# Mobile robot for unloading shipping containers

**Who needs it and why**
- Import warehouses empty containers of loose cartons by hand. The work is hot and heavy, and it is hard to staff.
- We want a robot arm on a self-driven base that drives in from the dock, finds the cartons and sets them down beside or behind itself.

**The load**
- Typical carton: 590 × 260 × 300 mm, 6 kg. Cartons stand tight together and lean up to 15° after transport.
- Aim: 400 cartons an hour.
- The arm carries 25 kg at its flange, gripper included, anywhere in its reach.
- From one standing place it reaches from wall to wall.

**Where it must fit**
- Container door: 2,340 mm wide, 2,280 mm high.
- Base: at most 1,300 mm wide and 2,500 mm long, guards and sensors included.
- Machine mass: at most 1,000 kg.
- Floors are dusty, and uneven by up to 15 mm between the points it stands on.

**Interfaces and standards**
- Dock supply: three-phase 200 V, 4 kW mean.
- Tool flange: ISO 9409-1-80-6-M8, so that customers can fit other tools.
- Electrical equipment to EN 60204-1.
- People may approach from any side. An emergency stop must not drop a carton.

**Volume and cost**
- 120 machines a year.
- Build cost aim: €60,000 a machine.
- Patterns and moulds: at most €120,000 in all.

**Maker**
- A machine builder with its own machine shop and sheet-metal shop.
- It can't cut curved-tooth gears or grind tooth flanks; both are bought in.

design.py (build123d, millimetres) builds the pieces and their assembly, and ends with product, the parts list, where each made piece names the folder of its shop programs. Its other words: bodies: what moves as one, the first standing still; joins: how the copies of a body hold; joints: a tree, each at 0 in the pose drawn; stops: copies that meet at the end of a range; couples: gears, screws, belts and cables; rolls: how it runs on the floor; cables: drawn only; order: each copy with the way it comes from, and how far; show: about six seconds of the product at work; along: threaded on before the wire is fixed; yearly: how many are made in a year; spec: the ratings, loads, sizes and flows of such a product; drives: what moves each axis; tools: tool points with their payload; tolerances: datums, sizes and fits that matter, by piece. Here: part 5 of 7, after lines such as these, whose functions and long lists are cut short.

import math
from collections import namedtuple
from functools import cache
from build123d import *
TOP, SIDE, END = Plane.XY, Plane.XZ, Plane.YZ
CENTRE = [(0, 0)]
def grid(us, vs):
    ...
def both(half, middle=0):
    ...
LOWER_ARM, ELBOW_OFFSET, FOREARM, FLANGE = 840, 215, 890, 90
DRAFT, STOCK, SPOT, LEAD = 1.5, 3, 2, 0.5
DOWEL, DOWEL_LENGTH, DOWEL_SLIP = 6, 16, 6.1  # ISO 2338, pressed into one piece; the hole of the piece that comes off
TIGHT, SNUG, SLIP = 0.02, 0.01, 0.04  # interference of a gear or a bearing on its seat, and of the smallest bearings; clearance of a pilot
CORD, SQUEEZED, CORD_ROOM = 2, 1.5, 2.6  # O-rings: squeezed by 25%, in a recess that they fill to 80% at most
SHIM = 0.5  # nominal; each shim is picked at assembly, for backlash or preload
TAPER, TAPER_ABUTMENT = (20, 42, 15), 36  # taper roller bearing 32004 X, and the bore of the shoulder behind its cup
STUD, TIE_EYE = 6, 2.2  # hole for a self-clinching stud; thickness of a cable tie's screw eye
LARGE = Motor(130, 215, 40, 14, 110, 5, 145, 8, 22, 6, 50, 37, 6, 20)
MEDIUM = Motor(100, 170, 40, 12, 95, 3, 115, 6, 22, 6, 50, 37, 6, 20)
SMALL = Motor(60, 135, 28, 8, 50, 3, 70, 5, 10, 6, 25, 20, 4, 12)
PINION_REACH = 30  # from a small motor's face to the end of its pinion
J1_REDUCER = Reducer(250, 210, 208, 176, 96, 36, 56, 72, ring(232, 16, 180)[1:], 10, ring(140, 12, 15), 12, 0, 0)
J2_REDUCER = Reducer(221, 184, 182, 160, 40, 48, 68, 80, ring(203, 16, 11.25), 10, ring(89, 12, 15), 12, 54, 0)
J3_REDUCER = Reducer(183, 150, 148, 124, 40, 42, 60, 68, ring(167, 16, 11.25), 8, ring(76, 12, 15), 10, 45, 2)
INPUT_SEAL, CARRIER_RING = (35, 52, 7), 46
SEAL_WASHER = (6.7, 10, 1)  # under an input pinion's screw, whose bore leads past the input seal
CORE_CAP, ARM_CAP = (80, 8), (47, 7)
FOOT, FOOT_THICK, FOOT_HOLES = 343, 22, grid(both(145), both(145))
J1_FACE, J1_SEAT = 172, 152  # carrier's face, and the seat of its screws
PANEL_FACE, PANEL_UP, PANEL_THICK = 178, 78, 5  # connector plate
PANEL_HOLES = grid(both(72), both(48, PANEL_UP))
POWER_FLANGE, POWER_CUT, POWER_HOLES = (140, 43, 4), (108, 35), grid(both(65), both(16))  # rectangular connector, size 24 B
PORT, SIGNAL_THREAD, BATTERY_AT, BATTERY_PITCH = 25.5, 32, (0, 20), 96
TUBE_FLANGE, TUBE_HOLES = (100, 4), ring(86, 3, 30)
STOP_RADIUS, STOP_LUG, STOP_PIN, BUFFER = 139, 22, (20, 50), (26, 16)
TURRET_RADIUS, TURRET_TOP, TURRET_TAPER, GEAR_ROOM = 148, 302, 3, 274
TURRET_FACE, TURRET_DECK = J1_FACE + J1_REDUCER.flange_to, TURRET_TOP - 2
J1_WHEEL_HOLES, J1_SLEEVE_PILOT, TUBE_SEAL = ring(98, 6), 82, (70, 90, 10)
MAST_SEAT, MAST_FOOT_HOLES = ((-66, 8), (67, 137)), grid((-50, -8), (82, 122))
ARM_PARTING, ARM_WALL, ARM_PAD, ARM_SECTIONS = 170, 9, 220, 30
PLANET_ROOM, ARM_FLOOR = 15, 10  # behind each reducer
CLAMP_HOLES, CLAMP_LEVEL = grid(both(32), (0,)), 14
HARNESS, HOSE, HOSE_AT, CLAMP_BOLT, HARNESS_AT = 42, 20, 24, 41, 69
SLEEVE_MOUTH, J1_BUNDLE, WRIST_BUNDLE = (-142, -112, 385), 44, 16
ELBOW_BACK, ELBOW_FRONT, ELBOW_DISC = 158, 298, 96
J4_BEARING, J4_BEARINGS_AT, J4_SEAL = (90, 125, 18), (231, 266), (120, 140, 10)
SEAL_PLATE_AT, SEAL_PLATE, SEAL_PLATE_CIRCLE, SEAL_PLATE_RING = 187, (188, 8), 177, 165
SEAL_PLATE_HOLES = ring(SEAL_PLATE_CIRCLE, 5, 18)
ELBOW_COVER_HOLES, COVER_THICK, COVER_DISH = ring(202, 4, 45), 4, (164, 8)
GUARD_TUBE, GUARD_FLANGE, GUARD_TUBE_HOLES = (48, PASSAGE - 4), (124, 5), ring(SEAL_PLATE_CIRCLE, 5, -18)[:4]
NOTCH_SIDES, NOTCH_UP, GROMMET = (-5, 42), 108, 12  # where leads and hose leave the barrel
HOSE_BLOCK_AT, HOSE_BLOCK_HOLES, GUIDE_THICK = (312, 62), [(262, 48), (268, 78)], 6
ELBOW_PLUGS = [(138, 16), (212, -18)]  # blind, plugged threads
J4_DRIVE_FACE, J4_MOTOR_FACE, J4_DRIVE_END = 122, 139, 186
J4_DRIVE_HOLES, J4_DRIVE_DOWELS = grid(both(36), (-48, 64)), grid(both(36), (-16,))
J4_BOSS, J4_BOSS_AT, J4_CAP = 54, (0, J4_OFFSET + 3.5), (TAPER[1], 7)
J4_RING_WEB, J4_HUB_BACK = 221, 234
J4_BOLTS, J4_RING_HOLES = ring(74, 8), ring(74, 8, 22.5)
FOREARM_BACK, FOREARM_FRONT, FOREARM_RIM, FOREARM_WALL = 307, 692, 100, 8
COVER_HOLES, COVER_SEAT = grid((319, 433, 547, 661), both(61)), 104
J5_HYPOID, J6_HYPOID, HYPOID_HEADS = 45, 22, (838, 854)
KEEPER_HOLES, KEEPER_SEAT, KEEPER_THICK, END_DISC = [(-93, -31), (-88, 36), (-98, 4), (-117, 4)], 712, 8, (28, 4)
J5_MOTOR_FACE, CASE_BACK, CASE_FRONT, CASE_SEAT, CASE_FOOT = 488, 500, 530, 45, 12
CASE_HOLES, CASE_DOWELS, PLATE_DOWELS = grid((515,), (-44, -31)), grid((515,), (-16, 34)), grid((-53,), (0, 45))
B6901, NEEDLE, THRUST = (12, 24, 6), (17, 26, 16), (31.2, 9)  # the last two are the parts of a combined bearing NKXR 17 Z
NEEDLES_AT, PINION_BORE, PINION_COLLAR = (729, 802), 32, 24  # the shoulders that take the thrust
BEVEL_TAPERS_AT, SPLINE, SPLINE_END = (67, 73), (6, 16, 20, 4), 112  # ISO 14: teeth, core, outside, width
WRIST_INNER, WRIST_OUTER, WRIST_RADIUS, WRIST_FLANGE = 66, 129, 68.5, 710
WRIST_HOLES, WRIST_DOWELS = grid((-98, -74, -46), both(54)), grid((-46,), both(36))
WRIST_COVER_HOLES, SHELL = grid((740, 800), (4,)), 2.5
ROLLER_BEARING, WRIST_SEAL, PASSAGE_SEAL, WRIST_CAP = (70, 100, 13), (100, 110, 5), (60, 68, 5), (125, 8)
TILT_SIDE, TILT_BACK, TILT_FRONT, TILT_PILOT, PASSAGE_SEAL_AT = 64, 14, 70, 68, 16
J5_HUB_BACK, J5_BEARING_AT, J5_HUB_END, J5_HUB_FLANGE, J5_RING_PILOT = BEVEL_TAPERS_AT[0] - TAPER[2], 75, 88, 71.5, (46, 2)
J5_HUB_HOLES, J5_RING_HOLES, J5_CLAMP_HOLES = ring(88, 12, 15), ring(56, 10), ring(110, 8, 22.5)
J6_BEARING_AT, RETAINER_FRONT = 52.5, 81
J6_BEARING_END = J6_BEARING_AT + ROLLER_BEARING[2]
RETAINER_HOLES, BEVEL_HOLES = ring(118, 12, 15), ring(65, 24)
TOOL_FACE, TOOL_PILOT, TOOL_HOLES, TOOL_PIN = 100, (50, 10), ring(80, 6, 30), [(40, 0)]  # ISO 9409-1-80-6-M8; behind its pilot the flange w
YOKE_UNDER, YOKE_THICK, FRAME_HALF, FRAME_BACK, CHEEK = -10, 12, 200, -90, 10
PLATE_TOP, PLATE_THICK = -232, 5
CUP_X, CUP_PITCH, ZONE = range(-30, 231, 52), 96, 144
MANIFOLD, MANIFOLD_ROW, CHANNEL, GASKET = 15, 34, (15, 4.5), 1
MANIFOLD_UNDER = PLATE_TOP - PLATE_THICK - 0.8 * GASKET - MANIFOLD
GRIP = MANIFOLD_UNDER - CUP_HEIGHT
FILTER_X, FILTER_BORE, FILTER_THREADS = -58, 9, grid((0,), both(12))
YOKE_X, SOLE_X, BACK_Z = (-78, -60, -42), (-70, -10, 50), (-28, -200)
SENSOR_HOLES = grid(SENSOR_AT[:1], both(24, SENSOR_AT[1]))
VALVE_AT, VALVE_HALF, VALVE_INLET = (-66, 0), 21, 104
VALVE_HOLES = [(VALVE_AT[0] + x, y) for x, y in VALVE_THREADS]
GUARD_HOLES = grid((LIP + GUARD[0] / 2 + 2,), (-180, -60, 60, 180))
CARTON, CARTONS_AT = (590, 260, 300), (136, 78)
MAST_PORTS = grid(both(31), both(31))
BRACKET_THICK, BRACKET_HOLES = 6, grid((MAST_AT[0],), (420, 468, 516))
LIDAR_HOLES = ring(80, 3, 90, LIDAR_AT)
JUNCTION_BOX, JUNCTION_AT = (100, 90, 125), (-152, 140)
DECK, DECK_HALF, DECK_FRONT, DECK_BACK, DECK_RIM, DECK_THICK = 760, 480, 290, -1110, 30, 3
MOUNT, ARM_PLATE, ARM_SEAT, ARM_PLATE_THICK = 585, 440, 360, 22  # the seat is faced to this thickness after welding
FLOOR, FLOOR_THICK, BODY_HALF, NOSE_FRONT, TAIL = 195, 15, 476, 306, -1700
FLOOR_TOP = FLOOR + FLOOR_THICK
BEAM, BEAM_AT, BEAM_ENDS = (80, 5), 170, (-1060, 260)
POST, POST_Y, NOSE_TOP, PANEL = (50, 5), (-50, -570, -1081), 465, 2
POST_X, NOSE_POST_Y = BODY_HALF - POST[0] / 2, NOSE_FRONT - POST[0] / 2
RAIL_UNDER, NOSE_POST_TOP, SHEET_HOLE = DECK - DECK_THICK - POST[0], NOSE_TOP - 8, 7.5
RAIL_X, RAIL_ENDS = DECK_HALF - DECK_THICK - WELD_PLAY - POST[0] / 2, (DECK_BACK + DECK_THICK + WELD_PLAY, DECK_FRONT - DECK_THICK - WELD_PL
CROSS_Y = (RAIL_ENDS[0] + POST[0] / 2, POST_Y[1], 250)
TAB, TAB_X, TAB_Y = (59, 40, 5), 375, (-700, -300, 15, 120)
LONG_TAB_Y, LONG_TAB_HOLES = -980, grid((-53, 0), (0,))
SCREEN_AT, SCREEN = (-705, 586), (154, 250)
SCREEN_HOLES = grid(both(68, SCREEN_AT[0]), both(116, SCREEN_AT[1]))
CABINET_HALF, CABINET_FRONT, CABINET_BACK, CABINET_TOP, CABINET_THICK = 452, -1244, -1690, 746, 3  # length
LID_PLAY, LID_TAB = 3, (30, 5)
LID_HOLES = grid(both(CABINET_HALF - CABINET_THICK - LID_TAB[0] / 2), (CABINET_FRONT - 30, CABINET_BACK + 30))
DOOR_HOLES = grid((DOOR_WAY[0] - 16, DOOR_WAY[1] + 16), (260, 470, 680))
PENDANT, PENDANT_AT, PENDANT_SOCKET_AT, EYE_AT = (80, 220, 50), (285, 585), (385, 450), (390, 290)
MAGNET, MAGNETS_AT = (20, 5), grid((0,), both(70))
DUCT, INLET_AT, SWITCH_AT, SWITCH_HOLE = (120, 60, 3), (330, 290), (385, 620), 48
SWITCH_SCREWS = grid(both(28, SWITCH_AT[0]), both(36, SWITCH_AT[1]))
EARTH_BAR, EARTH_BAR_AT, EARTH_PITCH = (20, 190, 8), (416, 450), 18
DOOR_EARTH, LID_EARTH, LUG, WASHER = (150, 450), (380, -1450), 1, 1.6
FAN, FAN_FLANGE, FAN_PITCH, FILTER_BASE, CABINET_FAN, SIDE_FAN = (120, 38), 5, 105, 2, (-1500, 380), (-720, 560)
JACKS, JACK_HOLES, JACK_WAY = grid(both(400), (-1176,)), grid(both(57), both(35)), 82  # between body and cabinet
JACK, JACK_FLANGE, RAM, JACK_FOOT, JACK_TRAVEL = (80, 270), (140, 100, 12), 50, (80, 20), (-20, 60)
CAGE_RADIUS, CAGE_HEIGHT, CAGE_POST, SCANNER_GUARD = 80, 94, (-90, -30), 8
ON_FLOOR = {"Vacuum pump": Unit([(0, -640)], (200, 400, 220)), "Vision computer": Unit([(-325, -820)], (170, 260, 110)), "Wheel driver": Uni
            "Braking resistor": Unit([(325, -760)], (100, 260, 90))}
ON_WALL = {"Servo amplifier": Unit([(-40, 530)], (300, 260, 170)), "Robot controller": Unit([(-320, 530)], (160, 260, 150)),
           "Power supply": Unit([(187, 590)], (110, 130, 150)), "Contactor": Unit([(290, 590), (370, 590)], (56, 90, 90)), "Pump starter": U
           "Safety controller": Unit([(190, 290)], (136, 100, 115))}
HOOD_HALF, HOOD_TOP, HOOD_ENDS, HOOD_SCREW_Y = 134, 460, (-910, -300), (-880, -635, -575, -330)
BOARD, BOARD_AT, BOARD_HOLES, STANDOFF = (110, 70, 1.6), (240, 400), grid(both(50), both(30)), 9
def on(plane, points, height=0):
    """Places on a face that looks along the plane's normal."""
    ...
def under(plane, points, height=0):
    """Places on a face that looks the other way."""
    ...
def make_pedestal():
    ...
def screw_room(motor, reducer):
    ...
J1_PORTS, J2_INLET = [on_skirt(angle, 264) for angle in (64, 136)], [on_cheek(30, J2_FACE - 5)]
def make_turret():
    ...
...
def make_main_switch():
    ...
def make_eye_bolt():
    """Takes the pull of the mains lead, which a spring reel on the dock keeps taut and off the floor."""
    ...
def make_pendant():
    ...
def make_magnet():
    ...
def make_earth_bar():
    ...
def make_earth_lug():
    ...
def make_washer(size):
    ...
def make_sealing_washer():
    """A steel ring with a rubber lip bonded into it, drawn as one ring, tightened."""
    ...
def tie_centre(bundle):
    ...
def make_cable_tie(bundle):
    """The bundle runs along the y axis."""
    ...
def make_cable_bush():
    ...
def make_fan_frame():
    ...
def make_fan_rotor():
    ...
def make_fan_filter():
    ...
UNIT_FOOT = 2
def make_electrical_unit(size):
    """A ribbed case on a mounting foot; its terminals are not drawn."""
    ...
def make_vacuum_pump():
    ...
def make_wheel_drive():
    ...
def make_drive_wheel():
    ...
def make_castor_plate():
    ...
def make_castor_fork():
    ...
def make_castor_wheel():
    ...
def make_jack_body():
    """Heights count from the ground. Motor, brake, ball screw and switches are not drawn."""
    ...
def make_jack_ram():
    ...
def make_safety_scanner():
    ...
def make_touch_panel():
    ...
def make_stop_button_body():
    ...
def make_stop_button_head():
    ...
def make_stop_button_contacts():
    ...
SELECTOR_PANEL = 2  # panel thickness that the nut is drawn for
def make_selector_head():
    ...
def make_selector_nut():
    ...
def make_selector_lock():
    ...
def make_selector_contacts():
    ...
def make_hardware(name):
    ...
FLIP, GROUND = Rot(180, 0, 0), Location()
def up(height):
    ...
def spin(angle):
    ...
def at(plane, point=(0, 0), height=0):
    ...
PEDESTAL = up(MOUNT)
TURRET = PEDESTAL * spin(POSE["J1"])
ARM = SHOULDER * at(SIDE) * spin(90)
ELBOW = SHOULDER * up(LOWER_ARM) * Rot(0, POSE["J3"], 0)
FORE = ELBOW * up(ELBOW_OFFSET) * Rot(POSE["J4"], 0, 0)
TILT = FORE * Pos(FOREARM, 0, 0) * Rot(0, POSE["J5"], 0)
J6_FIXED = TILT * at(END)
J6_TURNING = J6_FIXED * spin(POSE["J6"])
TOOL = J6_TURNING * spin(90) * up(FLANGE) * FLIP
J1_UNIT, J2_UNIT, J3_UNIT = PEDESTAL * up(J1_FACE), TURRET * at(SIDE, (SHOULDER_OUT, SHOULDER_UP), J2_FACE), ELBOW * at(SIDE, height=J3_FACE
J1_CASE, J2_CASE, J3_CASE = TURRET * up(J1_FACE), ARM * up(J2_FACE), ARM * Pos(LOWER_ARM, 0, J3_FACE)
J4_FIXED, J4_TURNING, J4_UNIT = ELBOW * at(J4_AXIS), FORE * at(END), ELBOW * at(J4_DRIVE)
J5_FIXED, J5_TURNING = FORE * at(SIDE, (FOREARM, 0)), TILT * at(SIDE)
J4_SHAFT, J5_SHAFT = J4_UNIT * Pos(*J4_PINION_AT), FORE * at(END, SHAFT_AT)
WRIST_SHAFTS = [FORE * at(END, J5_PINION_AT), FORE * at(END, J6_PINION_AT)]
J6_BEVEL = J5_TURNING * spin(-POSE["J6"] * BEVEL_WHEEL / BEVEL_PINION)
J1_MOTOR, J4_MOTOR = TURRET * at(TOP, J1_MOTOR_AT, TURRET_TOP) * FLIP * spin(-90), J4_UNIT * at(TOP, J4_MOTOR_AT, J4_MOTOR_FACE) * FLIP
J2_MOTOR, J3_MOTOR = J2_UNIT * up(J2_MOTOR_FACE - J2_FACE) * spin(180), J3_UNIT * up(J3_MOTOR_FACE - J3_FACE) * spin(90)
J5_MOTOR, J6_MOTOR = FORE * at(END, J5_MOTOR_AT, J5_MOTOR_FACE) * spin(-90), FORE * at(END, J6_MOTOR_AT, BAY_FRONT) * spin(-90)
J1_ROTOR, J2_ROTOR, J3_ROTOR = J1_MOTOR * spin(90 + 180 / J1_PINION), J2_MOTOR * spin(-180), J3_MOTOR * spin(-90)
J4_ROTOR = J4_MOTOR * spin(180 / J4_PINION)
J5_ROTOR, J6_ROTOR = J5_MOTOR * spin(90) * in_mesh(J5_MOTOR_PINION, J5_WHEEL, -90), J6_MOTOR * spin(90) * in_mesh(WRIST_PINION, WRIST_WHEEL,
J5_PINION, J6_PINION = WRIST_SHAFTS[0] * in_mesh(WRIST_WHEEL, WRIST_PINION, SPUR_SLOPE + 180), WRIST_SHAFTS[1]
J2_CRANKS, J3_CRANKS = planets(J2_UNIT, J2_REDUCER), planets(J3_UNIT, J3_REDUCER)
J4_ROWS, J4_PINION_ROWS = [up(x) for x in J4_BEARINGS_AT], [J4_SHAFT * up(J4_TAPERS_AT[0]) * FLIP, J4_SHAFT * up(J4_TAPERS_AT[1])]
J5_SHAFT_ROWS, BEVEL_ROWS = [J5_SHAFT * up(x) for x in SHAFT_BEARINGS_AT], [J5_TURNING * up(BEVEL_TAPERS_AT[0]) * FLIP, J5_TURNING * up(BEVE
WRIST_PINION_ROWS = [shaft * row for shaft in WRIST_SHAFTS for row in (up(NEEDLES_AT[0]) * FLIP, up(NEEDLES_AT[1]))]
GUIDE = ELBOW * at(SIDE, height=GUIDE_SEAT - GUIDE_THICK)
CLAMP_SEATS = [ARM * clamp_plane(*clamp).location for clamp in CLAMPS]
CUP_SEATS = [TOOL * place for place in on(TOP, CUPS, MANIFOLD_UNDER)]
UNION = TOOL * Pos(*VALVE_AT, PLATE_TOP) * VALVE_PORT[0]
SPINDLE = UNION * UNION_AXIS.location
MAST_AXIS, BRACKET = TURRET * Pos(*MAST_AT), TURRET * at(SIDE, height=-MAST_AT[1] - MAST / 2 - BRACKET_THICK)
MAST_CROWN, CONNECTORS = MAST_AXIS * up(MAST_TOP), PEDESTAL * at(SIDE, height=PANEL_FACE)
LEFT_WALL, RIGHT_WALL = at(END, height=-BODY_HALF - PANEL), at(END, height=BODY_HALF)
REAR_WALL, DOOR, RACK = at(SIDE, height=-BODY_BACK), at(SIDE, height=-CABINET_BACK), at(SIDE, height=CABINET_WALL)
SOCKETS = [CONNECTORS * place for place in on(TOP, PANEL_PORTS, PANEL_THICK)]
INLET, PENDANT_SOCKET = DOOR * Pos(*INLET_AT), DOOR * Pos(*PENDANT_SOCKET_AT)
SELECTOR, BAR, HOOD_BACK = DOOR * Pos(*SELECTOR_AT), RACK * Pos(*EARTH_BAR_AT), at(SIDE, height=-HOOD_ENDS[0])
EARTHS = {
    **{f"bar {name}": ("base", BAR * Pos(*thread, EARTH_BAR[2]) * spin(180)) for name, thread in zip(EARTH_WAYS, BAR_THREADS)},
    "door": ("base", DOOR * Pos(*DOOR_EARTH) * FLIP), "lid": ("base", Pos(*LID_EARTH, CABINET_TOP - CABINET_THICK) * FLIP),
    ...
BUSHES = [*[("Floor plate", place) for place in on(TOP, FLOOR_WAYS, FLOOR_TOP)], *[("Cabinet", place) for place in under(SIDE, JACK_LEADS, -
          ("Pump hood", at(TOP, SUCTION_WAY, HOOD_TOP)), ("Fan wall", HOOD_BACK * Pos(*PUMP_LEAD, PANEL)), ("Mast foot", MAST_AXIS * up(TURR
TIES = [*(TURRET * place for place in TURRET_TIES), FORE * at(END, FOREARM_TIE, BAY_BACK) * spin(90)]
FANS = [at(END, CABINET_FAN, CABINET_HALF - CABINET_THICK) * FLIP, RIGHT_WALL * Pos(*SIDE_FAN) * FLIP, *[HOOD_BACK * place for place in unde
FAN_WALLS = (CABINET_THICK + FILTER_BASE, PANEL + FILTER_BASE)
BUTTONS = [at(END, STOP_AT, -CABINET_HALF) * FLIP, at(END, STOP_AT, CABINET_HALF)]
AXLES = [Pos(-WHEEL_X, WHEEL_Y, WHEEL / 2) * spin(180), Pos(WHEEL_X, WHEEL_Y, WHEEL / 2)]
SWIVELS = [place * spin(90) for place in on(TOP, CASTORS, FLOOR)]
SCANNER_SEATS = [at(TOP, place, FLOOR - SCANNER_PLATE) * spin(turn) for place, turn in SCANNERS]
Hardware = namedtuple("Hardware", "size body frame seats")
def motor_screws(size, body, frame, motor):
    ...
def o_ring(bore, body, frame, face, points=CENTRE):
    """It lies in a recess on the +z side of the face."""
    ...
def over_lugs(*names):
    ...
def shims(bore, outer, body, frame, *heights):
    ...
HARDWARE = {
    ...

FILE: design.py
    "Jack screw": Hardware("ISO4762 M10x25", "base", GROUND, on(TOP, JACK_SCREWS, FLOOR_TOP + JACK_FLANGE[2])),
    "Pump hood screw": Hardware("ISO7380 M6x8", "base", GROUND, on(TOP, HOOD_SCREWS, BEAM_TOP + PANEL)),
    "Floor unit screw": Hardware("ISO7380 M6x10", "base", GROUND, on(TOP, FLOOR_UNIT_HOLES, FLOOR_TOP + UNIT_FOOT)),
    "Cabinet stud": Hardware("STUD M6x16", "base", RACK, on(TOP, WALL_UNIT_HOLES, -CABINET_THICK)),
    "Cabinet nut": Hardware("ISO10511 M6", "base", RACK, on(TOP, WALL_UNIT_HOLES, UNIT_FOOT)),
    "Cabinet clinch nut": Hardware("CLINCH M6", "base", GROUND, [place * FLIP * up(CABINET_THICK) for place in CABINET_NUTS]),
    "Panel clinch nut": Hardware("CLINCH M4", "base", LEFT_WALL, on(TOP, SCREEN_HOLES, PANEL)),
    "Standoff": Hardware("STANDOFF M3x12", "base", RACK, on(TOP, STANDOFFS, -CABINET_THICK)),
    "Fan screw": Hardware("ISO7380 M4x16", "base", GROUND, [fan * place for fan, wall in zip(FANS, FAN_WALLS) for place in under(TOP, fan_holes(), -wall)]),
    "Fan nut": Hardware("ISO10511 M4", "base", GROUND, [fan * place for fan in FANS[:2] for place in on(TOP, fan_holes(), FAN_FLANGE)]),
    "Hood fan screw": Hardware("ISO7380 M4x16", "base", GROUND, [fan * place for fan in FANS[2:] for place in on(TOP, fan_holes(), FAN_FLANGE)]),
    "Hood fan nut": Hardware("ISO10511 M4", "base", GROUND, [fan * place for fan in FANS[2:] for place in under(TOP, fan_holes(), -PANEL)]),
    "Board screw": Hardware("ISO7380 M3x6", "base", RACK, on(TOP, STANDOFFS, STANDOFF + BOARD[2])),
    "Main switch screw": Hardware("ISO7380 M4x10", "base", DOOR, on(TOP, SWITCH_SCREWS)),
    "Earth bar stud": Hardware("STUD M6x20", "base", RACK, on(TOP, BAR_STUDS, -CABINET_THICK)),
    "Earth bar nut": Hardware("ISO10511 M6", "base", RACK, on(TOP, BAR_STUDS, EARTH_BAR[2])),
    "Earth bar screw": Hardware("ISO7380 M6x8", "base", BAR, on(TOP, BAR_THREADS, EARTH_BAR[2] + LUG)),
    "Earth stud": Hardware("STUD M6x16", "base", GROUND, [EARTHS[name][1] * up(-sheet) for name, sheet in (("door", PANEL), ("lid", CABINET_THICK))]),
    "Earth nut": Hardware("ISO10511 M6", "base", GROUND, over_lugs("door", "lid")),
    "Pedestal earth screw": Hardware("ISO7380 M6x10", "base", GROUND, over_lugs("pedestal in", "pedestal out")),
    "Turret earth screw": Hardware("ISO7380 M6x10", "turret", GROUND, over_lugs("turret in", "turret out")),
    "Elbow earth screw": Hardware("ISO7380 M6x12", "elbow", GROUND, over_lugs("elbow")),
    "Forearm earth screw": Hardware("ISO7380 M6x12", "forearm", GROUND, over_lugs("forearm")),
    "Turret tie screw": Hardware("ISO7380 M6x12", "turret", GROUND, [tie * up(TIE_EYE) for tie in TIES[:2]]),
    "Forearm tie screw": Hardware("ISO7380 M6x12", "forearm", TIES[2], [up(TIE_EYE)]),
    "Deck screw": Hardware("ISO7380 M6x10", "base", GROUND, on(TOP, RIM_SCREWS, DECK)),
    "Deck plate screw": Hardware("ISO7380 M6x10", "base", GROUND, on(TOP, HATCH_SCREWS, DECK)),
    "Left panel screw": Hardware("ISO7380 M6x8", "base", LEFT_WALL, under(TOP, SIDE_SCREWS)),
    "Right panel screw": Hardware("ISO7380 M6x8", "base", RIGHT_WALL, on(TOP, SIDE_SCREWS, PANEL)),
    "Rear panel screw": Hardware("ISO7380 M6x8", "base", REAR_WALL, on(TOP, REAR_SCREWS, PANEL)),
    "Cowl screw": Hardware("ISO7380 M6x8", "base", GROUND, under(SIDE, COWL_SCREWS, -BODY_FRONT - PANEL)),
    "Nose screw": Hardware("ISO7380 M6x8", "base", GROUND, under(SIDE, NOSE_SCREWS, -NOSE_FRONT - PANEL)),
    "Door screw": Hardware("ISO7380 M6x10", "base", DOOR, on(TOP, DOOR_HOLES, PANEL)),
    "Lid screw": Hardware("ISO7380 M6x10", "base", GROUND, on(TOP, LID_HOLES, CABINET_TOP)),
    "Touch panel screw": Hardware("ISO7380 M4x8", "base", LEFT_WALL, under(TOP, SCREEN_HOLES, -3)),
    "Pedestal bolt": Hardware("ISO4762 M16x45", "base", PEDESTAL, on(TOP, FOOT_HOLES, FOOT_THICK)),
    "Connector plate screw": Hardware("ISO4762 M5x12", "base", CONNECTORS, on(TOP, PANEL_HOLES, PANEL_THICK)),
    "Battery box screw": Hardware("ISO7380 M4x8", "base", CONNECTORS, on(TOP, BATTERY_HOLES, PANEL_THICK + 3)),
    "Power connector screw": Hardware("ISO4762 M4x8", "base", CONNECTORS, on(TOP, POWER_SCREWS, PANEL_THICK + POWER_FLANGE[2])),
    "Cable tube screw": Hardware("ISO10642 M4x12", "base", J1_UNIT, under(TOP, TUBE_HOLES, -TUBE_FLANGE[1])),
    "J1 carrier screw": Hardware("ISO4762 M12x40", "base", PEDESTAL, under(TOP, J1_REDUCER.carrier_holes, J1_SEAT)),
    "J1 case screw": Hardware("ISO4762 M10x35", "turret", J1_CASE, under(TOP, J1_REDUCER.case_holes, J1_REDUCER.flange_from)),
    "Centre gear screw": Hardware("ISO4762 M6x20", "J1 input", TURRET, on(TOP, J1_WHEEL_HOLES, J1_WEB)),
    "J1 motor screw": motor_screws("ISO4762 M8x30", "turret", J1_MOTOR, LARGE),
    "J1 pinion screw": Hardware("ISO4762 M6x20", "J1 rotor", J1_ROTOR, on(TOP, CENTRE, J1_PINION_END + DISC[1])),
    "J2 carrier screw": Hardware("ISO4762 M12x35", "turret", J2_ROTOR, under(TOP, J2_REDUCER.carrier_holes, screw_room(LARGE, J2_REDUCER))),
    "J2 case screw": Hardware("ISO4762 M10x35", "lower arm", J2_CASE, under(TOP, J2_REDUCER.case_holes, J2_REDUCER.flange_from)),
    "J2 motor screw": motor_screws("ISO4762 M8x30", "turret", J2_MOTOR, LARGE),
    "J2 pinion screw": Hardware("ISO4762 M6x90", "J2 rotor", J2_ROTOR, on(TOP, CENTRE, J2_SUN_END + SEAL_WASHER[2])),
    "J3 carrier screw": Hardware("ISO4762 M10x35", "elbow", J3_ROTOR, under(TOP, J3_REDUCER.carrier_holes, screw_room(MEDIUM, J3_REDUCER) - J3_REDUCER.washer)),
    "J3 case screw": Hardware("ISO4762 M8x30", "lower arm", J3_CASE, under(TOP, J3_REDUCER.case_holes, J3_REDUCER.flange_from)),
    "J3 motor screw": motor_screws("ISO4762 M6x25", "elbow", J3_MOTOR, MEDIUM),
    "J3 pinion screw": Hardware("ISO4762 M6x80", "J3 rotor", J3_ROTOR, on(TOP, CENTRE, J3_SUN_END + SEAL_WASHER[2])),
    "Saddle screw": Hardware("ISO4762 M6x16", "lower arm", GROUND, [seat * place for seat in CLAMP_SEATS for place in on(TOP, CLAMP_HOLES, CLAMP_EAR + WASHER)]),
    "Clamp screw": Hardware("ISO4762 M6x40", "lower arm", GROUND, [seat * Pos(0, CLAMP_BOLT, CLAMP_CAP + disc) for seat, disc in zip(CLAMP_SEATS, (WASHER, DISC[1]))]),

    "Seal plate screw": Hardware("ISO4762 M4x16", "elbow", J4_FIXED, under(TOP, SEAL_PLATE_HOLES, SEAL_PLATE_BACK)),
    "Guard tube screw": Hardware("ISO7380 M4x12", "elbow", J4_FIXED, under(TOP, GUARD_TUBE_HOLES, GUARD_BACK)),
    "Elbow cover screw": Hardware("ISO4762 M4x12", "elbow", J4_FIXED, under(TOP, ELBOW_COVER_HOLES, ELBOW_BACK - COVER_THICK)),
    "Hose guide screw": Hardware("ISO4762 M6x16", "elbow", GUIDE, under(TOP, HOSE_BLOCK_HOLES)),
    "J4 drive screw": Hardware("ISO4762 M6x30", "elbow", J4_UNIT, on(TOP, J4_DRIVE_HOLES, J4_MOTOR_FACE)),
    "J4 motor screw": motor_screws("ISO4762 M5x20", "elbow", J4_MOTOR, SMALL),
    "J4 rotor screw": Hardware("ISO10642 M4x16", "J4 rotor", J4_ROTOR, [up(PINION_REACH)]),
    "J4 pinion screw": Hardware("ISO4762 M6x16", "J4 pinion", J4_SHAFT, on(TOP, CENTRE, J4_PINION_END + END_DISC[1])),
    "J4 ring screw": Hardware("ISO4762 M5x25", "forearm", J4_TURNING, under(TOP, J4_RING_HOLES, J4_RING_WEB)),
    "Forearm bolt": Hardware("ISO4762 M8x110", "forearm", J4_TURNING, under(TOP, J4_BOLTS, J4_RING_WEB)),
    "Gear case screw": Hardware("ISO4762 M6x25", "forearm", FORE, on(SIDE, CASE_HOLES, CASE_SEAT + CASE_FOOT)),
    "J5 motor screw": motor_screws("ISO4762 M5x30", "forearm", J5_MOTOR, SMALL),
    "J6 motor screw": motor_screws("ISO4762 M5x20", "forearm", J6_MOTOR, SMALL),
    "J5 rotor screw": Hardware("ISO10642 M4x16", "J5 rotor", J5_ROTOR, [up(PINION_REACH)]),
    "J6 rotor screw": Hardware("ISO10642 M4x16", "J6 rotor", J6_ROTOR, [up(PINION_REACH)]),
    "Keeper screw": Hardware("ISO10642 M5x20", "forearm", FORE, under(END, KEEPER_HOLES, KEEPER_BACK)),
    "Wrist screw": Hardware("ISO4762 M6x30", "forearm", FORE, on(END, WRIST_HOLES, WRIST_FLANGE)),
    "Clamp ring screw": Hardware("ISO10642 M4x12", "forearm", J5_FIXED, on(TOP, J5_CLAMP_HOLES, J5_HUB_END + SHIM + CLAMP_RING)),
    "Forearm cover screw": Hardware("ISO4762 M4x10", "forearm", FORE, on(SIDE, COVER_HOLES, COVER_SEAT)),
    "Wrist cover screw": Hardware("ISO7380 M4x12", "forearm", FORE, on(SIDE, WRIST_COVER_HOLES, WRIST_OUTER + COVER_THICK)),
    "J5 hub screw": Hardware("ISO4762 M4x12", "wrist", J5_TURNING, on(TOP, J5_HUB_HOLES, J5_HUB_SEAT)),
    "J5 ring screw": Hardware("ISO10642 M5x16", "wrist", J5_TURNING, on(TOP, J5_RING_HOLES, J5_RING_WEB)),
    "Retainer screw": Hardware("ISO4762 M4x20", "wrist", J6_FIXED, on(TOP, RETAINER_HOLES, RETAINER_FRONT)),
    "J6 ring screw": Hardware("ISO4762 M6x16", "J6 bevel", J6_BEVEL, on(TOP, CENTRE, SPLINE_END + END_DISC[1])),
    "Bevel wheel screw": Hardware("ISO4762 M2.5x10", "tool", J6_TURNING, under(TOP, BEVEL_HOLES, BEVEL_WEB)),
    "Yoke screw": Hardware("ISO4762 M8x20", "tool", TOOL, under(TOP, TOOL_HOLES, YOKE_UNDER)),
    "Cheek screw": Hardware("ISO4762 M5x25", "tool", TOOL, on(TOP, grid(YOKE_X, CHEEK_Y), YOKE_UNDER + YOKE_THICK)),
    "Cup plate screw": Hardware("ISO4762 M5x16", "tool", TOOL, under(TOP, grid(SOLE_X, CHEEK_Y), PLATE_TOP - PLATE_THICK)),
    "Gripper back screw": Hardware("ISO4762 M5x12", "tool", TOOL, under(END, grid(CHEEK_Y, BACK_Z), FRAME_BACK - BACK_THICK)),
    "Gripper front screw": Hardware("ISO7380 M5x10", "tool", TOOL, on(SLOPE, FRONT_SCREWS, PANEL)),
    "Manifold screw": Hardware("ISO4762 M4x20", "tool", TOOL, under(TOP, MANIFOLD_SCREWS, MANIFOLD_UNDER)),
    "Filter screw": Hardware("ISO4762 M4x30", "tool", TOOL, under(TOP, FILTER_SCREWS, MANIFOLD_UNDER)),
    "Valve screw": Hardware("ISO4762 M5x16", "tool", TOOL, under(TOP, VALVE_HOLES, PLATE_TOP - PLATE_THICK)),
    "Sensor screw": Hardware("ISO4762 M4x25", "tool", TOOL, on(SIDE, SENSOR_HOLES, FRAME_HALF + SENSOR_THICK)),
    "Pad screw": Hardware("TAPPING 3.5x16", "tool", TOOL, under(TOP, PAD_SCREWS, PLATE_TOP - PLATE_THICK)),
    "Guard screw": Hardware("TAPPING 3.5x16", "tool", TOOL, on(TOP, GUARD_HOLES, PLATE_TOP)),
    "Mast foot screw": Hardware("ISO4762 M10x35", "turret", TURRET, on(TOP, MAST_FOOT_HOLES, MAST_BOTTOM)),
    "Mast screw": Hardware("ISO4762 M8x40", "turret", TURRET, under(TOP, MAST_SCREWS, TURRET_TOP)),
    "Junction box screw": Hardware("ISO7380 M6x12", "turret", TURRET, on(TOP, unit_holes(JUNCTION_BOX, JUNCTION_AT), MAST_BOTTOM + UNIT_FOOT)),
    "Mast head screw": Hardware("ISO4762 M8x25", "turret", MAST_CROWN, on(TOP, MAST_PORTS, HEAD_FLOOR + WASHER)),
    "Mast head washer": Hardware("ISO7089 M8", "turret", MAST_CROWN, on(TOP, MAST_PORTS, HEAD_FLOOR)),
    "Camera screw": Hardware("ISO4762 M4x12", "turret", MAST_CROWN, under(END, CAMERA_HOLES, -HEAD_HALF - WASHER / 2)),
    "Camera washer": Hardware("ISO7089 M4", "turret", MAST_CROWN, under(END, CAMERA_HOLES, -HEAD_HALF)),
    "Camera hood screw": Hardware("TAPPING 3.5x16", "turret", MAST_CROWN, under(END, CAMERA_HOOD_HOLES, -HEAD_HALF)),
    "Bracket screw": Hardware("ISO4762 M6x16", "turret", BRACKET, under(TOP, BRACKET_HOLES)),
    "Lidar screw": Hardware("ISO4762 M6x16", "turret", BRACKET, under(TOP, LIDAR_HOLES)),
    "Turret grease plug": Hardware("ISO4026 M8x8", "turret", TURRET, J1_PORTS + J2_INLET),
    "Elbow grease plug": Hardware("ISO4026 M8x8", "elbow", ELBOW, [*J3_INLET, *J4_VENT, at(J4_DRIVE) * J4_INLET[0]]),
    "Wrist grease plug": Hardware("ISO4026 M8x8", "forearm", FORE, WRIST_INLET + SPUR_INLET + SPUR_VENT),
    "Gear case grease plug": Hardware("ISO4026 M8x8", "forearm", FORE, CASE_PORTS),
    "Arm vent plug": Hardware("ISO4026 M8x8", "lower arm", ARM, J2_VENT + J3_VENT),
    "Wrist vent plug": Hardware("ISO4026 M8x8", "wrist", TILT, WRIST_VENT),
    "Cable tube O-ring": o_ring(TUBE_SEAL[0], "base", J1_UNIT, TUBE_RING_AT - SQUEEZED / 2),
    "J1 case O-ring": o_ring(J1_REDUCER.pilot, "turret", J1_CASE, J1_REDUCER.flange_to),
    "J1 motor O-ring": o_ring(LARGE.pilot, "turret", J1_MOTOR, 0),
    "J2 carrier O-ring": o_ring(CARRIER_RING, "turret", J2_UNIT * FLIP, 0),
    "J2 case O-ring": o_ring(J2_REDUCER.pilot, "lower arm", J2_CASE, J2_REDUCER.flange_to),
    "J3 case O-ring": o_ring(J3_REDUCER.pilot, "lower arm", J3_CASE, J3_REDUCER.flange_to),
    "J3 carrier O-ring": o_ring(CARRIER_RING, "elbow", J3_UNIT * FLIP, 0),
    "Seal plate O-ring": o_ring(SEAL_PLATE_RING, "elbow", J4_FIXED, SEAL_PLATE_AT),
    "J5 hub O-ring": o_ring(TILT_PILOT, "wrist", J5_TURNING * FLIP, -TILT_SIDE),
    "Retainer O-ring": o_ring(ROLLER_BEARING[1], "wrist", J6_FIXED * FLIP, -TILT_FRONT),
    "Filter O-ring": o_ring(FILTER_RING, "tool", TOOL, PLATE_TOP, grid((FILTER_X,), both(ZONE))),
    "J4 pinion shim": shims(TAPER[0], END_DISC[0], "J4 pinion", J4_SHAFT, J4_WHEEL_AT, J4_PINION_END - SHIM),
    "J4 hub shim": shims(J4_BEARING[0], 100, "forearm", J4_TURNING, J4_BEARINGS_AT[0] - SHIM, J4_SHOULDER - SHIM),
    "J5 pinion shim": shims(NEEDLE[0], PINION_COLLAR, "J5 pinion", J5_PINION, COLLAR_ENDS[0] - SHIM, COLLAR_ENDS[1]),
    "J6 pinion shim": shims(NEEDLE[0], PINION_COLLAR, "J6 pinion", J6_PINION, COLLAR_ENDS[0] - SHIM, COLLAR_ENDS[1]),
    "J5 hub shim": shims(94, ROLLER_BEARING[1], "forearm", J5_FIXED, J5_BEARING_AT - SHIM, J5_HUB_END),
    "Flange shim": shims(94, ROLLER_BEARING[1], "wrist", J6_FIXED, J6_BEARING_AT - SHIM, J6_BEARING_END),
    "Bevel shim": shims(TAPER[0], END_DISC[0], "J6 bevel", J6_BEVEL, J5_HUB_BACK - SHIM, J5_HUB_END),
}


def hardware(name):
    return [HARDWARE[name].frame * seat * make_hardware(HARDWARE[name].size) for seat in HARDWARE[name].seats]


def dowels(frame, plane, points, joint):
    return [frame * place * make_dowel() for place in on(plane, points, joint - DOWEL_LENGTH / 2)]


def tied(eye, bundle):
    x, z = tie_centre(bundle)
    return eye * Plane((x, 0, z), x_dir=(0, 0, 1), z_dir=(1, 0, 0)).location * make_cable_tie(bundle)


def units(frame, unit):
    return [frame * Pos(*place) * make_electrical_unit(unit.size) for place in unit.at]


if __name__ == "__main__":
    body_post, stand_post, cross_rail, deck_tab = make_body_post(), make_stand_post(), make_cross_rail(), make_deck_tab()
    j2_crank, j3_crank, fitting, cup = make_reducer_crank(J2_REDUCER), make_reducer_crank(J3_REDUCER), make_cup_fitting(), make_suction_cup()
    assembly = Compound(children=[
        up(FLOOR) * make_floor_plate(),  # Floor plate-1
        *[Pos(x, 0, FLOOR_TOP + BEAM[0] / 2) * make_beam() for x in both(BEAM_AT)],  # Beam
        *[Pos(x, y) * stand_post for x, y in grid(both(BEAM_AT), both(BEAM_AT))],  # Stand post
        up(MOUNT - ARM_PLATE_THICK) * make_arm_plate(),  # Arm plate-1
        *[Pos(x, y) * spin(0 if y == POST_Y[0] else 180) * body_post for x, y in grid(both(POST_X), POST_Y)],  # Body post
        *[Pos(x, NOSE_POST_Y) * make_nose_post() for x in both(POST_X)],  # Nose post
        *[Pos(x, 0, RAIL_UNDER + POST[0] / 2) * make_side_rail() for x in both(RAIL_X)],  # Side rail
        *[Pos(0, y, RAIL_UNDER + POST[0] / 2) * cross_rail for y in CROSS_Y],  # Cross rail
        up(FLOOR_TOP + DUCT[1] / 2) * make_cable_duct(),  # Cable duct-1
        GROUND * make_cabinet(),  # Cabinet-1
        DOOR * make_cabinet_door(),  # Cabinet door-1
        *[place * make_lid_tab() for place in on(TOP, LID_HOLES, CABINET_ENDS[1] - LID_TAB[1])],  # Lid tab
        GROUND * make_cabinet_lid(),  # Cabinet lid-1
        GROUND * make_deck(),  # Deck-1
        *[Pos(x, y, DECK - DECK_THICK - TAB[2]) * spin(0 if x > 0 else 180) * deck_tab for x, y in grid(both(TAB_X), TAB_Y)],  # Deck tab
        *[Pos(x, LONG_TAB_Y, DECK - DECK_THICK - TAB[2]) * spin(0 if x > 0 else 180) * make_long_deck_tab() for x in both(TAB_X)],  # Long deck tab
        up(DECK - DECK_THICK) * make_deck_plate(),  # Deck plate-1
        up(DECK - DECK_THICK) * make_deck_insert(),  # Deck insert-1
        LEFT_WALL * make_left_panel(),  # Left panel-1
        RIGHT_WALL * make_right_panel(),  # Right panel-1
        REAR_WALL * make_rear_panel(),  # Rear panel-1
        GROUND * make_cowl(),  # Cowl-1
        GROUND * make_nose_cover(),  # Nose cover-1
        *[axle * make_wheel_drive() for axle in AXLES],  # Wheel drive
        *[axle * make_drive_wheel() for axle in AXLES],  # Drive wheel
        *[swivel * make_castor_plate() for swivel in SWIVELS],  # Castor plate
        *[swivel * make_castor_fork() for swivel in SWIVELS],  # Castor fork
        *[swivel * make_castor_wheel() for swivel in SWIVELS],  # Castor wheel
        *[place * make_jack_body() for place in on(TOP, JACKS)],  # Jack body
        *[place * make_jack_ram() for place in on(TOP, JACKS)],  # Jack ram
        *[seat * make_scanner_bracket() for seat in SCANNER_SEATS],  # Scanner bracket
        *[seat * Pos(*CAGE_POST, -CAGE_HEIGHT) * make_scanner_post() for seat in SCANNER_SEATS],  # Scanner post
        *[seat * up(-CAGE_HEIGHT - SCANNER_GUARD) * make_scanner_guard() for seat in SCANNER_SEATS],  # Scanner guard
        *[seat * make_safety_scanner() for seat in SCANNER_SEATS],  # Safety scanner
        at(TOP, *ON_FLOOR["Vacuum pump"].at, FLOOR_TOP) * make_vacuum_pump(),  # Vacuum pump-1
        GROUND * make_pump_hood(),  # Pump hood-1
        make_fan_hood(),  # Fan hood-1
        HOOD_BACK * make_fan_wall(),  # Fan wall-1
        at(SIDE, height=-HOOD_ENDS[1] - PANEL) * make_hood_end(),  # Hood end-1
        *units(up(FLOOR_TOP), ON_FLOOR["Vision computer"]),  # Vision computer
        *units(up(FLOOR_TOP), ON_FLOOR["Wheel driver"]),  # Wheel driver
        *units(up(FLOOR_TOP), ON_FLOOR["Braking resistor"]),  # Braking resistor
        *units(RACK, ON_WALL["Servo amplifier"]),  # Servo amplifier
        *units(RACK, ON_WALL["Robot controller"]),  # Robot controller
        *units(RACK, ON_WALL["Power supply"]),  # Power supply
        *units(RACK, ON_WALL["Contactor"]),  # Contactor
        *units(RACK, ON_WALL["Pump starter"]),  # Pump starter
        *units(RACK, ON_WALL["Safety controller"]),  # Safety controller
        *[fan * make_fan_frame() for fan in FANS],  # Fan frame
        *[fan * make_fan_rotor() for fan in FANS],  # Fan rotor
        *[place * make_cable_bush() for _, place in BUSHES],  # Cable grommet
        DOOR * Pos(*SWITCH_AT, -CABINET_THICK) * make_main_switch(),  # Main switch-1
        SELECTOR * make_selector_head(),  # Mode selector body-1
        SELECTOR * make_selector_lock(),  # Mode selector key-1
        SELECTOR * up(SELECTOR_PANEL - CABINET_THICK) * make_selector_nut(),  # Mode selector nut-1
        SELECTOR * make_selector_contacts(),  # Mode selector contacts-1
        DOOR * Pos(*EYE_AT) * make_eye_bolt(),  # Eye bolt-1
        DOOR * Pos(*PENDANT_AT) * make_pendant(),  # Pendant-1
        *[DOOR * Pos(*PENDANT_AT) * Pos(*place) * make_magnet() for place in MAGNETS_AT],  # Pendant magnet
        *[place * make_fan_filter() for place in (at(END, CABINET_FAN, CABINET_HALF), RIGHT_WALL * Pos(*SIDE_FAN, PANEL))],  # Fan filter
        BAR * make_earth_bar(),  # Earth bar-1
        *[place * make_earth_lug() for _, place in EARTHS.values()],  # Earth lug
        RACK * Pos(*BOARD_AT, STANDOFF) * make_stop_board(),  # Stop board-1
        LEFT_WALL * Pos(*SCREEN_AT) * FLIP * make_touch_panel(),  # Touch panel-1
        *[button * make_stop_button_body() for button in BUTTONS],  # Stop button body
        *[button * make_stop_button_head() for button in BUTTONS],  # Stop button head
        *[button * up(PANEL - CABINET_THICK) * make_sleeve(22, 29, -PANEL - 6, -PANEL) for button in BUTTONS],  # Stop button nut
        *[button * make_stop_button_contacts() for button in BUTTONS],  # Stop button contacts
        INLET * make_bulkhead(16.2),  # Mains inlet-1
        SOCKETS[0] * make_power_connector(),  # Power connector-1
        SOCKETS[1] * make_bulkhead(15.2, SIGNAL_THREAD),  # Signal connector-1
        SOCKETS[1] * up(-PANEL_THICK) * FLIP * make_bulkhead_nut(SIGNAL_THREAD),  # Signal connector nut-1
        PENDANT_SOCKET * make_bulkhead(8.2),  # Pendant socket-1
        SOCKETS[2] * make_bulkhead(HOSE + 0.2),  # Hose union-1
        *[seat * FLIP * make_bulkhead_nut() for seat in (SOCKETS[2] * up(-PANEL_THICK), INLET * up(-CABINET_THICK), PENDANT_SOCKET * up(-CABINET_THICK))],  # Lock nut
        PEDESTAL * make_pedestal(),  # Pedestal-1
        CONNECTORS * make_connector_plate(),  # Connector plate-1
        CONNECTORS * Pos(*BATTERY_AT, PANEL_THICK) * make_battery_box(),  # Battery box-1
        PEDESTAL * make_cable_tube(),  # Cable tube-1
        TURRET * Pos(STOP_RADIUS, 0, TURRET_FACE - BUFFER[1]) * make_dowel(*STOP_PIN),  # Stop pin-1
        TURRET * Pos(STOP_RADIUS, 0, TURRET_FACE) * FLIP * make_sleeve(STOP_PIN[0] - TIGHT, BUFFER[0], 0, BUFFER[1]),  # Stop buffer-1
        tied(TIES[0], J1_BUNDLE),  # Bundle tie-1
        tied(TIES[1], HARNESS),  # Harness tie-1
        tied(TIES[2], WRIST_BUNDLE),  # Forearm tie-1
        J1_UNIT * make_reducer_carrier(J1_REDUCER),  # J1 reducer carrier-1
        J1_CASE * make_reducer_case(J1_REDUCER),  # J1 reducer case-1
        J1_CASE * make_j1_reducer_input(),  # J1 reducer input-1
        TURRET * make_j1_centre_gear(),  # J1 centre gear-1

        TURRET * make_turret(),  # Turret-1
        TURRET * up(GEAR_ROOM + TUBE_SEAL[2] + 0.5) * FLIP * make_shaft_seal(TUBE_SEAL),  # Tube seal-1
        *[ELBOW * place * make_screw_plug() for place in on(SIDE, ELBOW_PLUGS, ELBOW_WEB - SPOT)],  # Blanking plug
        J1_MOTOR * make_motor_stator(LARGE),  # Slewing motor stator-1
        J1_MOTOR * make_motor_encoder(LARGE),  # Slewing motor encoder-1
        J1_ROTOR * make_motor_rotor(LARGE),  # Slewing motor rotor-1
        J2_MOTOR * make_motor_stator(LARGE),  # Large motor stator-1
        J2_MOTOR * make_motor_encoder(LARGE),  # Large motor encoder-1
        J2_ROTOR * make_motor_rotor(LARGE),  # Large motor rotor-1
        J3_MOTOR * make_motor_stator(MEDIUM),  # Medium motor stator-1
        J3_MOTOR * make_motor_encoder(MEDIUM),  # Medium motor encoder-1
        J3_ROTOR * make_motor_rotor(MEDIUM),  # Medium motor rotor-1
        *[place * make_motor_stator(SMALL) for place in (J4_MOTOR, J5_MOTOR, J6_MOTOR)],  # Small motor stator
        *[place * make_motor_encoder(SMALL) for place in (J4_MOTOR, J5_MOTOR, J6_MOTOR)],  # Small motor encoder
        *[place * make_motor_rotor(SMALL) for place in (J4_ROTOR, J5_ROTOR, J6_ROTOR)],  # Small motor rotor
        J1_ROTOR * up(LARGE.shoulder) * make_j1_pinion(),  # J1 pinion-1
        *[place * make_clamping_disc() for place in [J1_ROTOR * up(J1_PINION_END), CLAMP_SEATS[1] * Pos(0, CLAMP_BOLT, CLAMP_CAP)]],  # Clamping disc
        J2_ROTOR * make_j2_input_pinion(),  # J2 input pinion-1
        J2_ROTOR * up(J2_SUN_END) * make_sealing_washer(),  # Sealing washer-1
        J2_MOTOR * up(screw_room(LARGE, J2_REDUCER) + 0.5) * make_shaft_seal(INPUT_SEAL),  # Input seal-1
        J2_UNIT * make_reducer_carrier(J2_REDUCER),  # J2 reducer carrier-1
        J2_CASE * make_reducer_case(J2_REDUCER),  # J2 reducer case-1
        *[place * j2_crank for place in J2_CRANKS],  # J2 reducer crank
        ARM * make_lower_arm(),  # Lower arm-1
        *[ARM * Pos(x, 0, face + reducer.length + PLANET_ROOM + CORE_CAP[1]) * make_sealing_cap(CORE_CAP) for x, reducer, face in ARM_JOINTS],  # Core cap
        ARM * Pos(LOWER_ARM, 0, ARM_PAD - 2) * make_sealing_cap(ARM_CAP),  # Arm cap-1
        *[seat * make_clamp_saddle() for seat in CLAMP_SEATS],  # Clamp saddle
        *[seat * make_clamp_cap() for seat in CLAMP_SEATS],  # Clamp cap
        *[seat * Pos(0, CLAMP_BOLT, CLAMP_LEVEL) * make_sleeve(6, 7, -12, 0) for seat in CLAMP_SEATS],  # Clamp insert
        *[seat * place * make_washer(6) for seat in CLAMP_SEATS for place in on(TOP, CLAMP_HOLES, CLAMP_EAR)],  # Clamp washer
        CLAMP_SEATS[0] * Pos(0, CLAMP_BOLT, CLAMP_CAP) * make_washer(6),  # Clamp washer-5
        J3_ROTOR * make_j3_input_pinion(),  # J3 input pinion-1
        J3_ROTOR * up(J3_SUN_END) * make_sealing_washer(),  # Sealing washer-2
        J3_MOTOR * up(screw_room(MEDIUM, J3_REDUCER) + 0.5) * make_shaft_seal(INPUT_SEAL),  # Input seal-2
        J3_ROTOR * up(screw_room(MEDIUM, J3_REDUCER) - J3_REDUCER.washer) * make_washer_ring(),  # Washer ring-1
        J3_UNIT * make_reducer_carrier(J3_REDUCER),  # J3 reducer carrier-1
        J3_CASE * make_reducer_case(J3_REDUCER),  # J3 reducer case-1
        *[place * j3_crank for place in J3_CRANKS],  # J3 reducer crank
        ELBOW * make_elbow_housing(),  # Elbow housing-1
        J4_FIXED * up(ELBOW_BACK) * make_elbow_cover(),  # Elbow cover-1
        ELBOW * up(NOTCH_UP) * make_notch_grommet(),  # Notch grommet-1
        GUIDE * make_hose_guide(),  # Hose guide-1
        GUIDE * Pos(*HOSE_BLOCK_AT, GUIDE_THICK) * make_bulkhead(HOSE + 0.2),  # Hose coupling-1
        GUIDE * Pos(*HOSE_BLOCK_AT) * FLIP * make_bulkhead_nut(),  # Lock nut-4
        *[J4_FIXED * row * make_raced_ring(J4_BEARING, False) for row in J4_ROWS],  # J4 bearing outer ring
        *[J4_TURNING * row * make_raced_ring(J4_BEARING, True) for row in J4_ROWS],  # J4 bearing inner ring
        J4_FIXED * up(ELBOW_FRONT - 1) * FLIP * make_shaft_seal(J4_SEAL),  # J4 front seal-1
        J4_FIXED * make_j4_seal_plate(),  # J4 seal plate-1
        J4_FIXED * make_j4_guard_tube(),  # J4 guard tube-1
        *[place * make_shaft_seal(WRIST_SEAL) for place in (J4_FIXED * up(SEAL_PLATE_BACK), J5_FIXED * up(WRIST_INNER), J6_FIXED * up(RETAINER_FRONT - 0.5) * FLIP)],  # Wrist seal
        J4_UNIT * make_j4_drive_housing(),  # J4 drive housing-1
        *dowels(J4_UNIT, TOP, J4_DRIVE_DOWELS, J4_DRIVE_FACE),  # J4 drive dowel
        *[row * make_taper_ring(False) for row in J4_PINION_ROWS],  # J4 pinion bearing outer ring
        *[row * make_taper_ring(True) for row in J4_PINION_ROWS],  # J4 pinion bearing inner ring
        *[place * make_end_disc() for place in (J4_SHAFT * up(J4_PINION_END), J6_BEVEL * up(SPLINE_END))],  # End disc
        J4_SHAFT * up(J4_DRIVE_END) * make_sealing_cap(J4_CAP),  # J4 drive cap-1
        J4_ROTOR * up(SMALL.shoulder) * make_j4_motor_pinion(),  # J4 motor pinion-1
        J4_SHAFT * up(J4_WHEEL_AT) * FLIP * make_j4_gear_wheel(),  # J4 gear wheel-1
        J4_SHAFT * make_j4_hypoid_pinion(),  # J4 hypoid pinion-1
        J4_TURNING * make_j4_ring_gear(),  # J4 ring gear-1
        J4_TURNING * make_j4_hub(),  # J4 hub-1
        FORE * make_forearm(),  # Forearm-1
        FORE * make_forearm_cover(),  # Forearm cover-1
        J4_TURNING * up(FOREARM_FRONT - GROMMET - 2) * make_forearm_grommet(),  # Forearm grommet-1
        FORE * make_j5_gear_case(),  # J5 gear case-1
        *dowels(FORE, SIDE, CASE_DOWELS, CASE_SEAT),  # Gear case dowel
        FORE * make_j5_motor_plate(),  # J5 motor plate-1
        *dowels(FORE, END, PLATE_DOWELS, CASE_BACK),  # Motor plate dowel
        J5_SHAFT * make_j5_drive_shaft(),  # J5 drive shaft-1
        *[J5_SHAFT * up(ends[0] - SHAFT_KEYS[0][0]) * make_shaft_key() for ends in SHAFT_KEYS],  # Shaft key
        *[row * make_sealed_ring(B6901, False) for row in J5_SHAFT_ROWS],  # Shaft bearing outer ring
        *[row * make_sealed_ring(B6901, True) for row in J5_SHAFT_ROWS],  # Shaft bearing inner ring
        J5_ROTOR * up(SMALL.shoulder) * make_j5_motor_pinion(),  # J5 motor pinion-1
        J5_SHAFT_ROWS[0] * FLIP * make_j5_gear_wheel(),  # J5 gear wheel-1
        J6_ROTOR * up(SMALL.shoulder) * make_wrist_motor_pinion(),  # Wrist motor pinion-1
        J5_SHAFT * up(FOREARM_FRONT) * make_wrist_pinion(),  # Wrist pinion-1
        *[place * FLIP * make_wrist_gear_wheel() for place in (J5_PINION * up(WRIST_WHEEL_AT), J6_PINION * up(WRIST_WHEEL_AT))],  # Wrist gear wheel
        J5_PINION * make_wrist_hypoid_pinion(HYPOID_HEADS[0]),  # J5 hypoid pinion-1
        J6_PINION * make_wrist_hypoid_pinion(HYPOID_HEADS[1]),  # J6 hypoid pinion-1
        *[row * make_combined_ring(False) for row in WRIST_PINION_ROWS],  # Wrist pinion bearing outer ring
        *[row * make_combined_ring(True) for row in WRIST_PINION_ROWS],  # Wrist pinion bearing inner ring
        *[shaft * make_bearing_sleeve() for shaft in WRIST_SHAFTS],  # Bearing sleeve
        J4_TURNING * up(KEEPER_BACK) * make_bearing_keeper(),  # Bearing keeper-1
        FORE * make_wrist_housing(),  # Wrist housing-1
        *dowels(FORE, END, WRIST_DOWELS, FOREARM_FRONT),  # Wrist dowel
        FORE * make_wrist_cover(),  # Wrist cover-1
        J5_FIXED * up(WRIST_OUTER) * make_sealing_cap(WRIST_CAP),  # Wrist cap-1
        *[place * make_raced_ring(ROLLER_BEARING, False) for place in (J5_FIXED * up(J5_BEARING_AT), J6_FIXED * up(J6_BEARING_AT))],  # Roller bearing outer ring
        *[place * make_raced_ring(ROLLER_BEARING, True) for place in (J5_TURNING * up(J5_BEARING_AT), J6_TURNING * up(J6_BEARING_AT))],  # Roller bearing inner ring
        J5_FIXED * up(J5_HUB_END + SHIM) * make_j5_clamp_ring(),  # J5 clamp ring-1
        J5_TURNING * make_j5_hub(),  # J5 hub-1
        J5_TURNING * make_j5_ring_gear(),  # J5 ring gear-1
        TILT * make_tilting_body(),  # Tilting body-1
        J6_FIXED * up(PASSAGE_SEAL_AT) * make_shaft_seal(PASSAGE_SEAL),  # Passage seal-1
        *[row * make_taper_ring(False) for row in BEVEL_ROWS],  # Bevel bearing outer ring
        *[row * make_taper_ring(True) for row in BEVEL_ROWS],  # Bevel bearing inner ring
        J6_BEVEL * make_j6_ring_gear(),  # J6 ring gear-1
        J6_BEVEL * make_j6_bevel_pinion(),  # J6 bevel pinion-1
        J6_TURNING * make_j6_bevel_wheel(),  # J6 bevel wheel-1
        J6_FIXED * make_j6_retainer(),  # J6 retainer-1
        J6_TURNING * spin(90) * make_tool_flange(),  # Tool flange-1
        TOOL * at(TOP, *TOOL_PIN, -DOWEL_LENGTH / 2) * make_dowel(8),  # Tool dowel-1
        TOOL * make_gripper_yoke(),  # Gripper yoke-1
        *[TOOL * Pos(0, y + CHEEK / 2) * make_gripper_cheek() for y in CHEEK_Y],  # Gripper cheek
        TOOL * at(END, height=FRAME_BACK - BACK_THICK) * make_gripper_back(),  # Gripper back-1
        TOOL * at(SLOPE) * make_gripper_front(),  # Gripper front-1
        TOOL * up(PLATE_TOP - PLATE_THICK) * make_cup_plate(),  # Cup plate-1
        TOOL * up(PLATE_TOP - PLATE_THICK) * make_cup_guard(),  # Cup guard-1
        *[TOOL * Pos(0, y, MANIFOLD_UNDER) * make_manifold() for y in both(ZONE)],  # Manifold
        *[TOOL * Pos(0, y, MANIFOLD_UNDER + MANIFOLD - 0.1 * GASKET) * make_manifold_gasket() for y in both(ZONE)],  # Manifold gasket
        *[TOOL * Pos(FILTER_X, y, PLATE_TOP) * spin(0 if y > 0 else 180) * make_vacuum_filter() for y in both(ZONE)],  # Vacuum filter
        TOOL * Pos(*VALVE_AT, PLATE_TOP) * make_valve_block(),  # Valve block-1
        UNION * make_rotary_union_body(),  # Rotary union body-1
        SPINDLE * make_rotary_union_spindle(),  # Rotary union spindle-1
        TOOL * at(SIDE, height=FRAME_HALF) * make_vacuum_sensor(),  # Vacuum sensor-1
        TOOL * make_left_pad_cover(),  # Left pad cover-1
        TOOL * make_right_pad_cover(),  # Right pad cover-1
        *[seat * fitting for seat in CUP_SEATS],  # Cup fitting
        *[seat * cup for seat in CUP_SEATS],  # Suction cup
        *[TOOL * Pos(CARTONS_AT[0], y, GRIP - CARTON[2] / 2) * make_carton() for y in both(CARTON[1] / 2 + 1, CARTONS_AT[1])],  # Carton
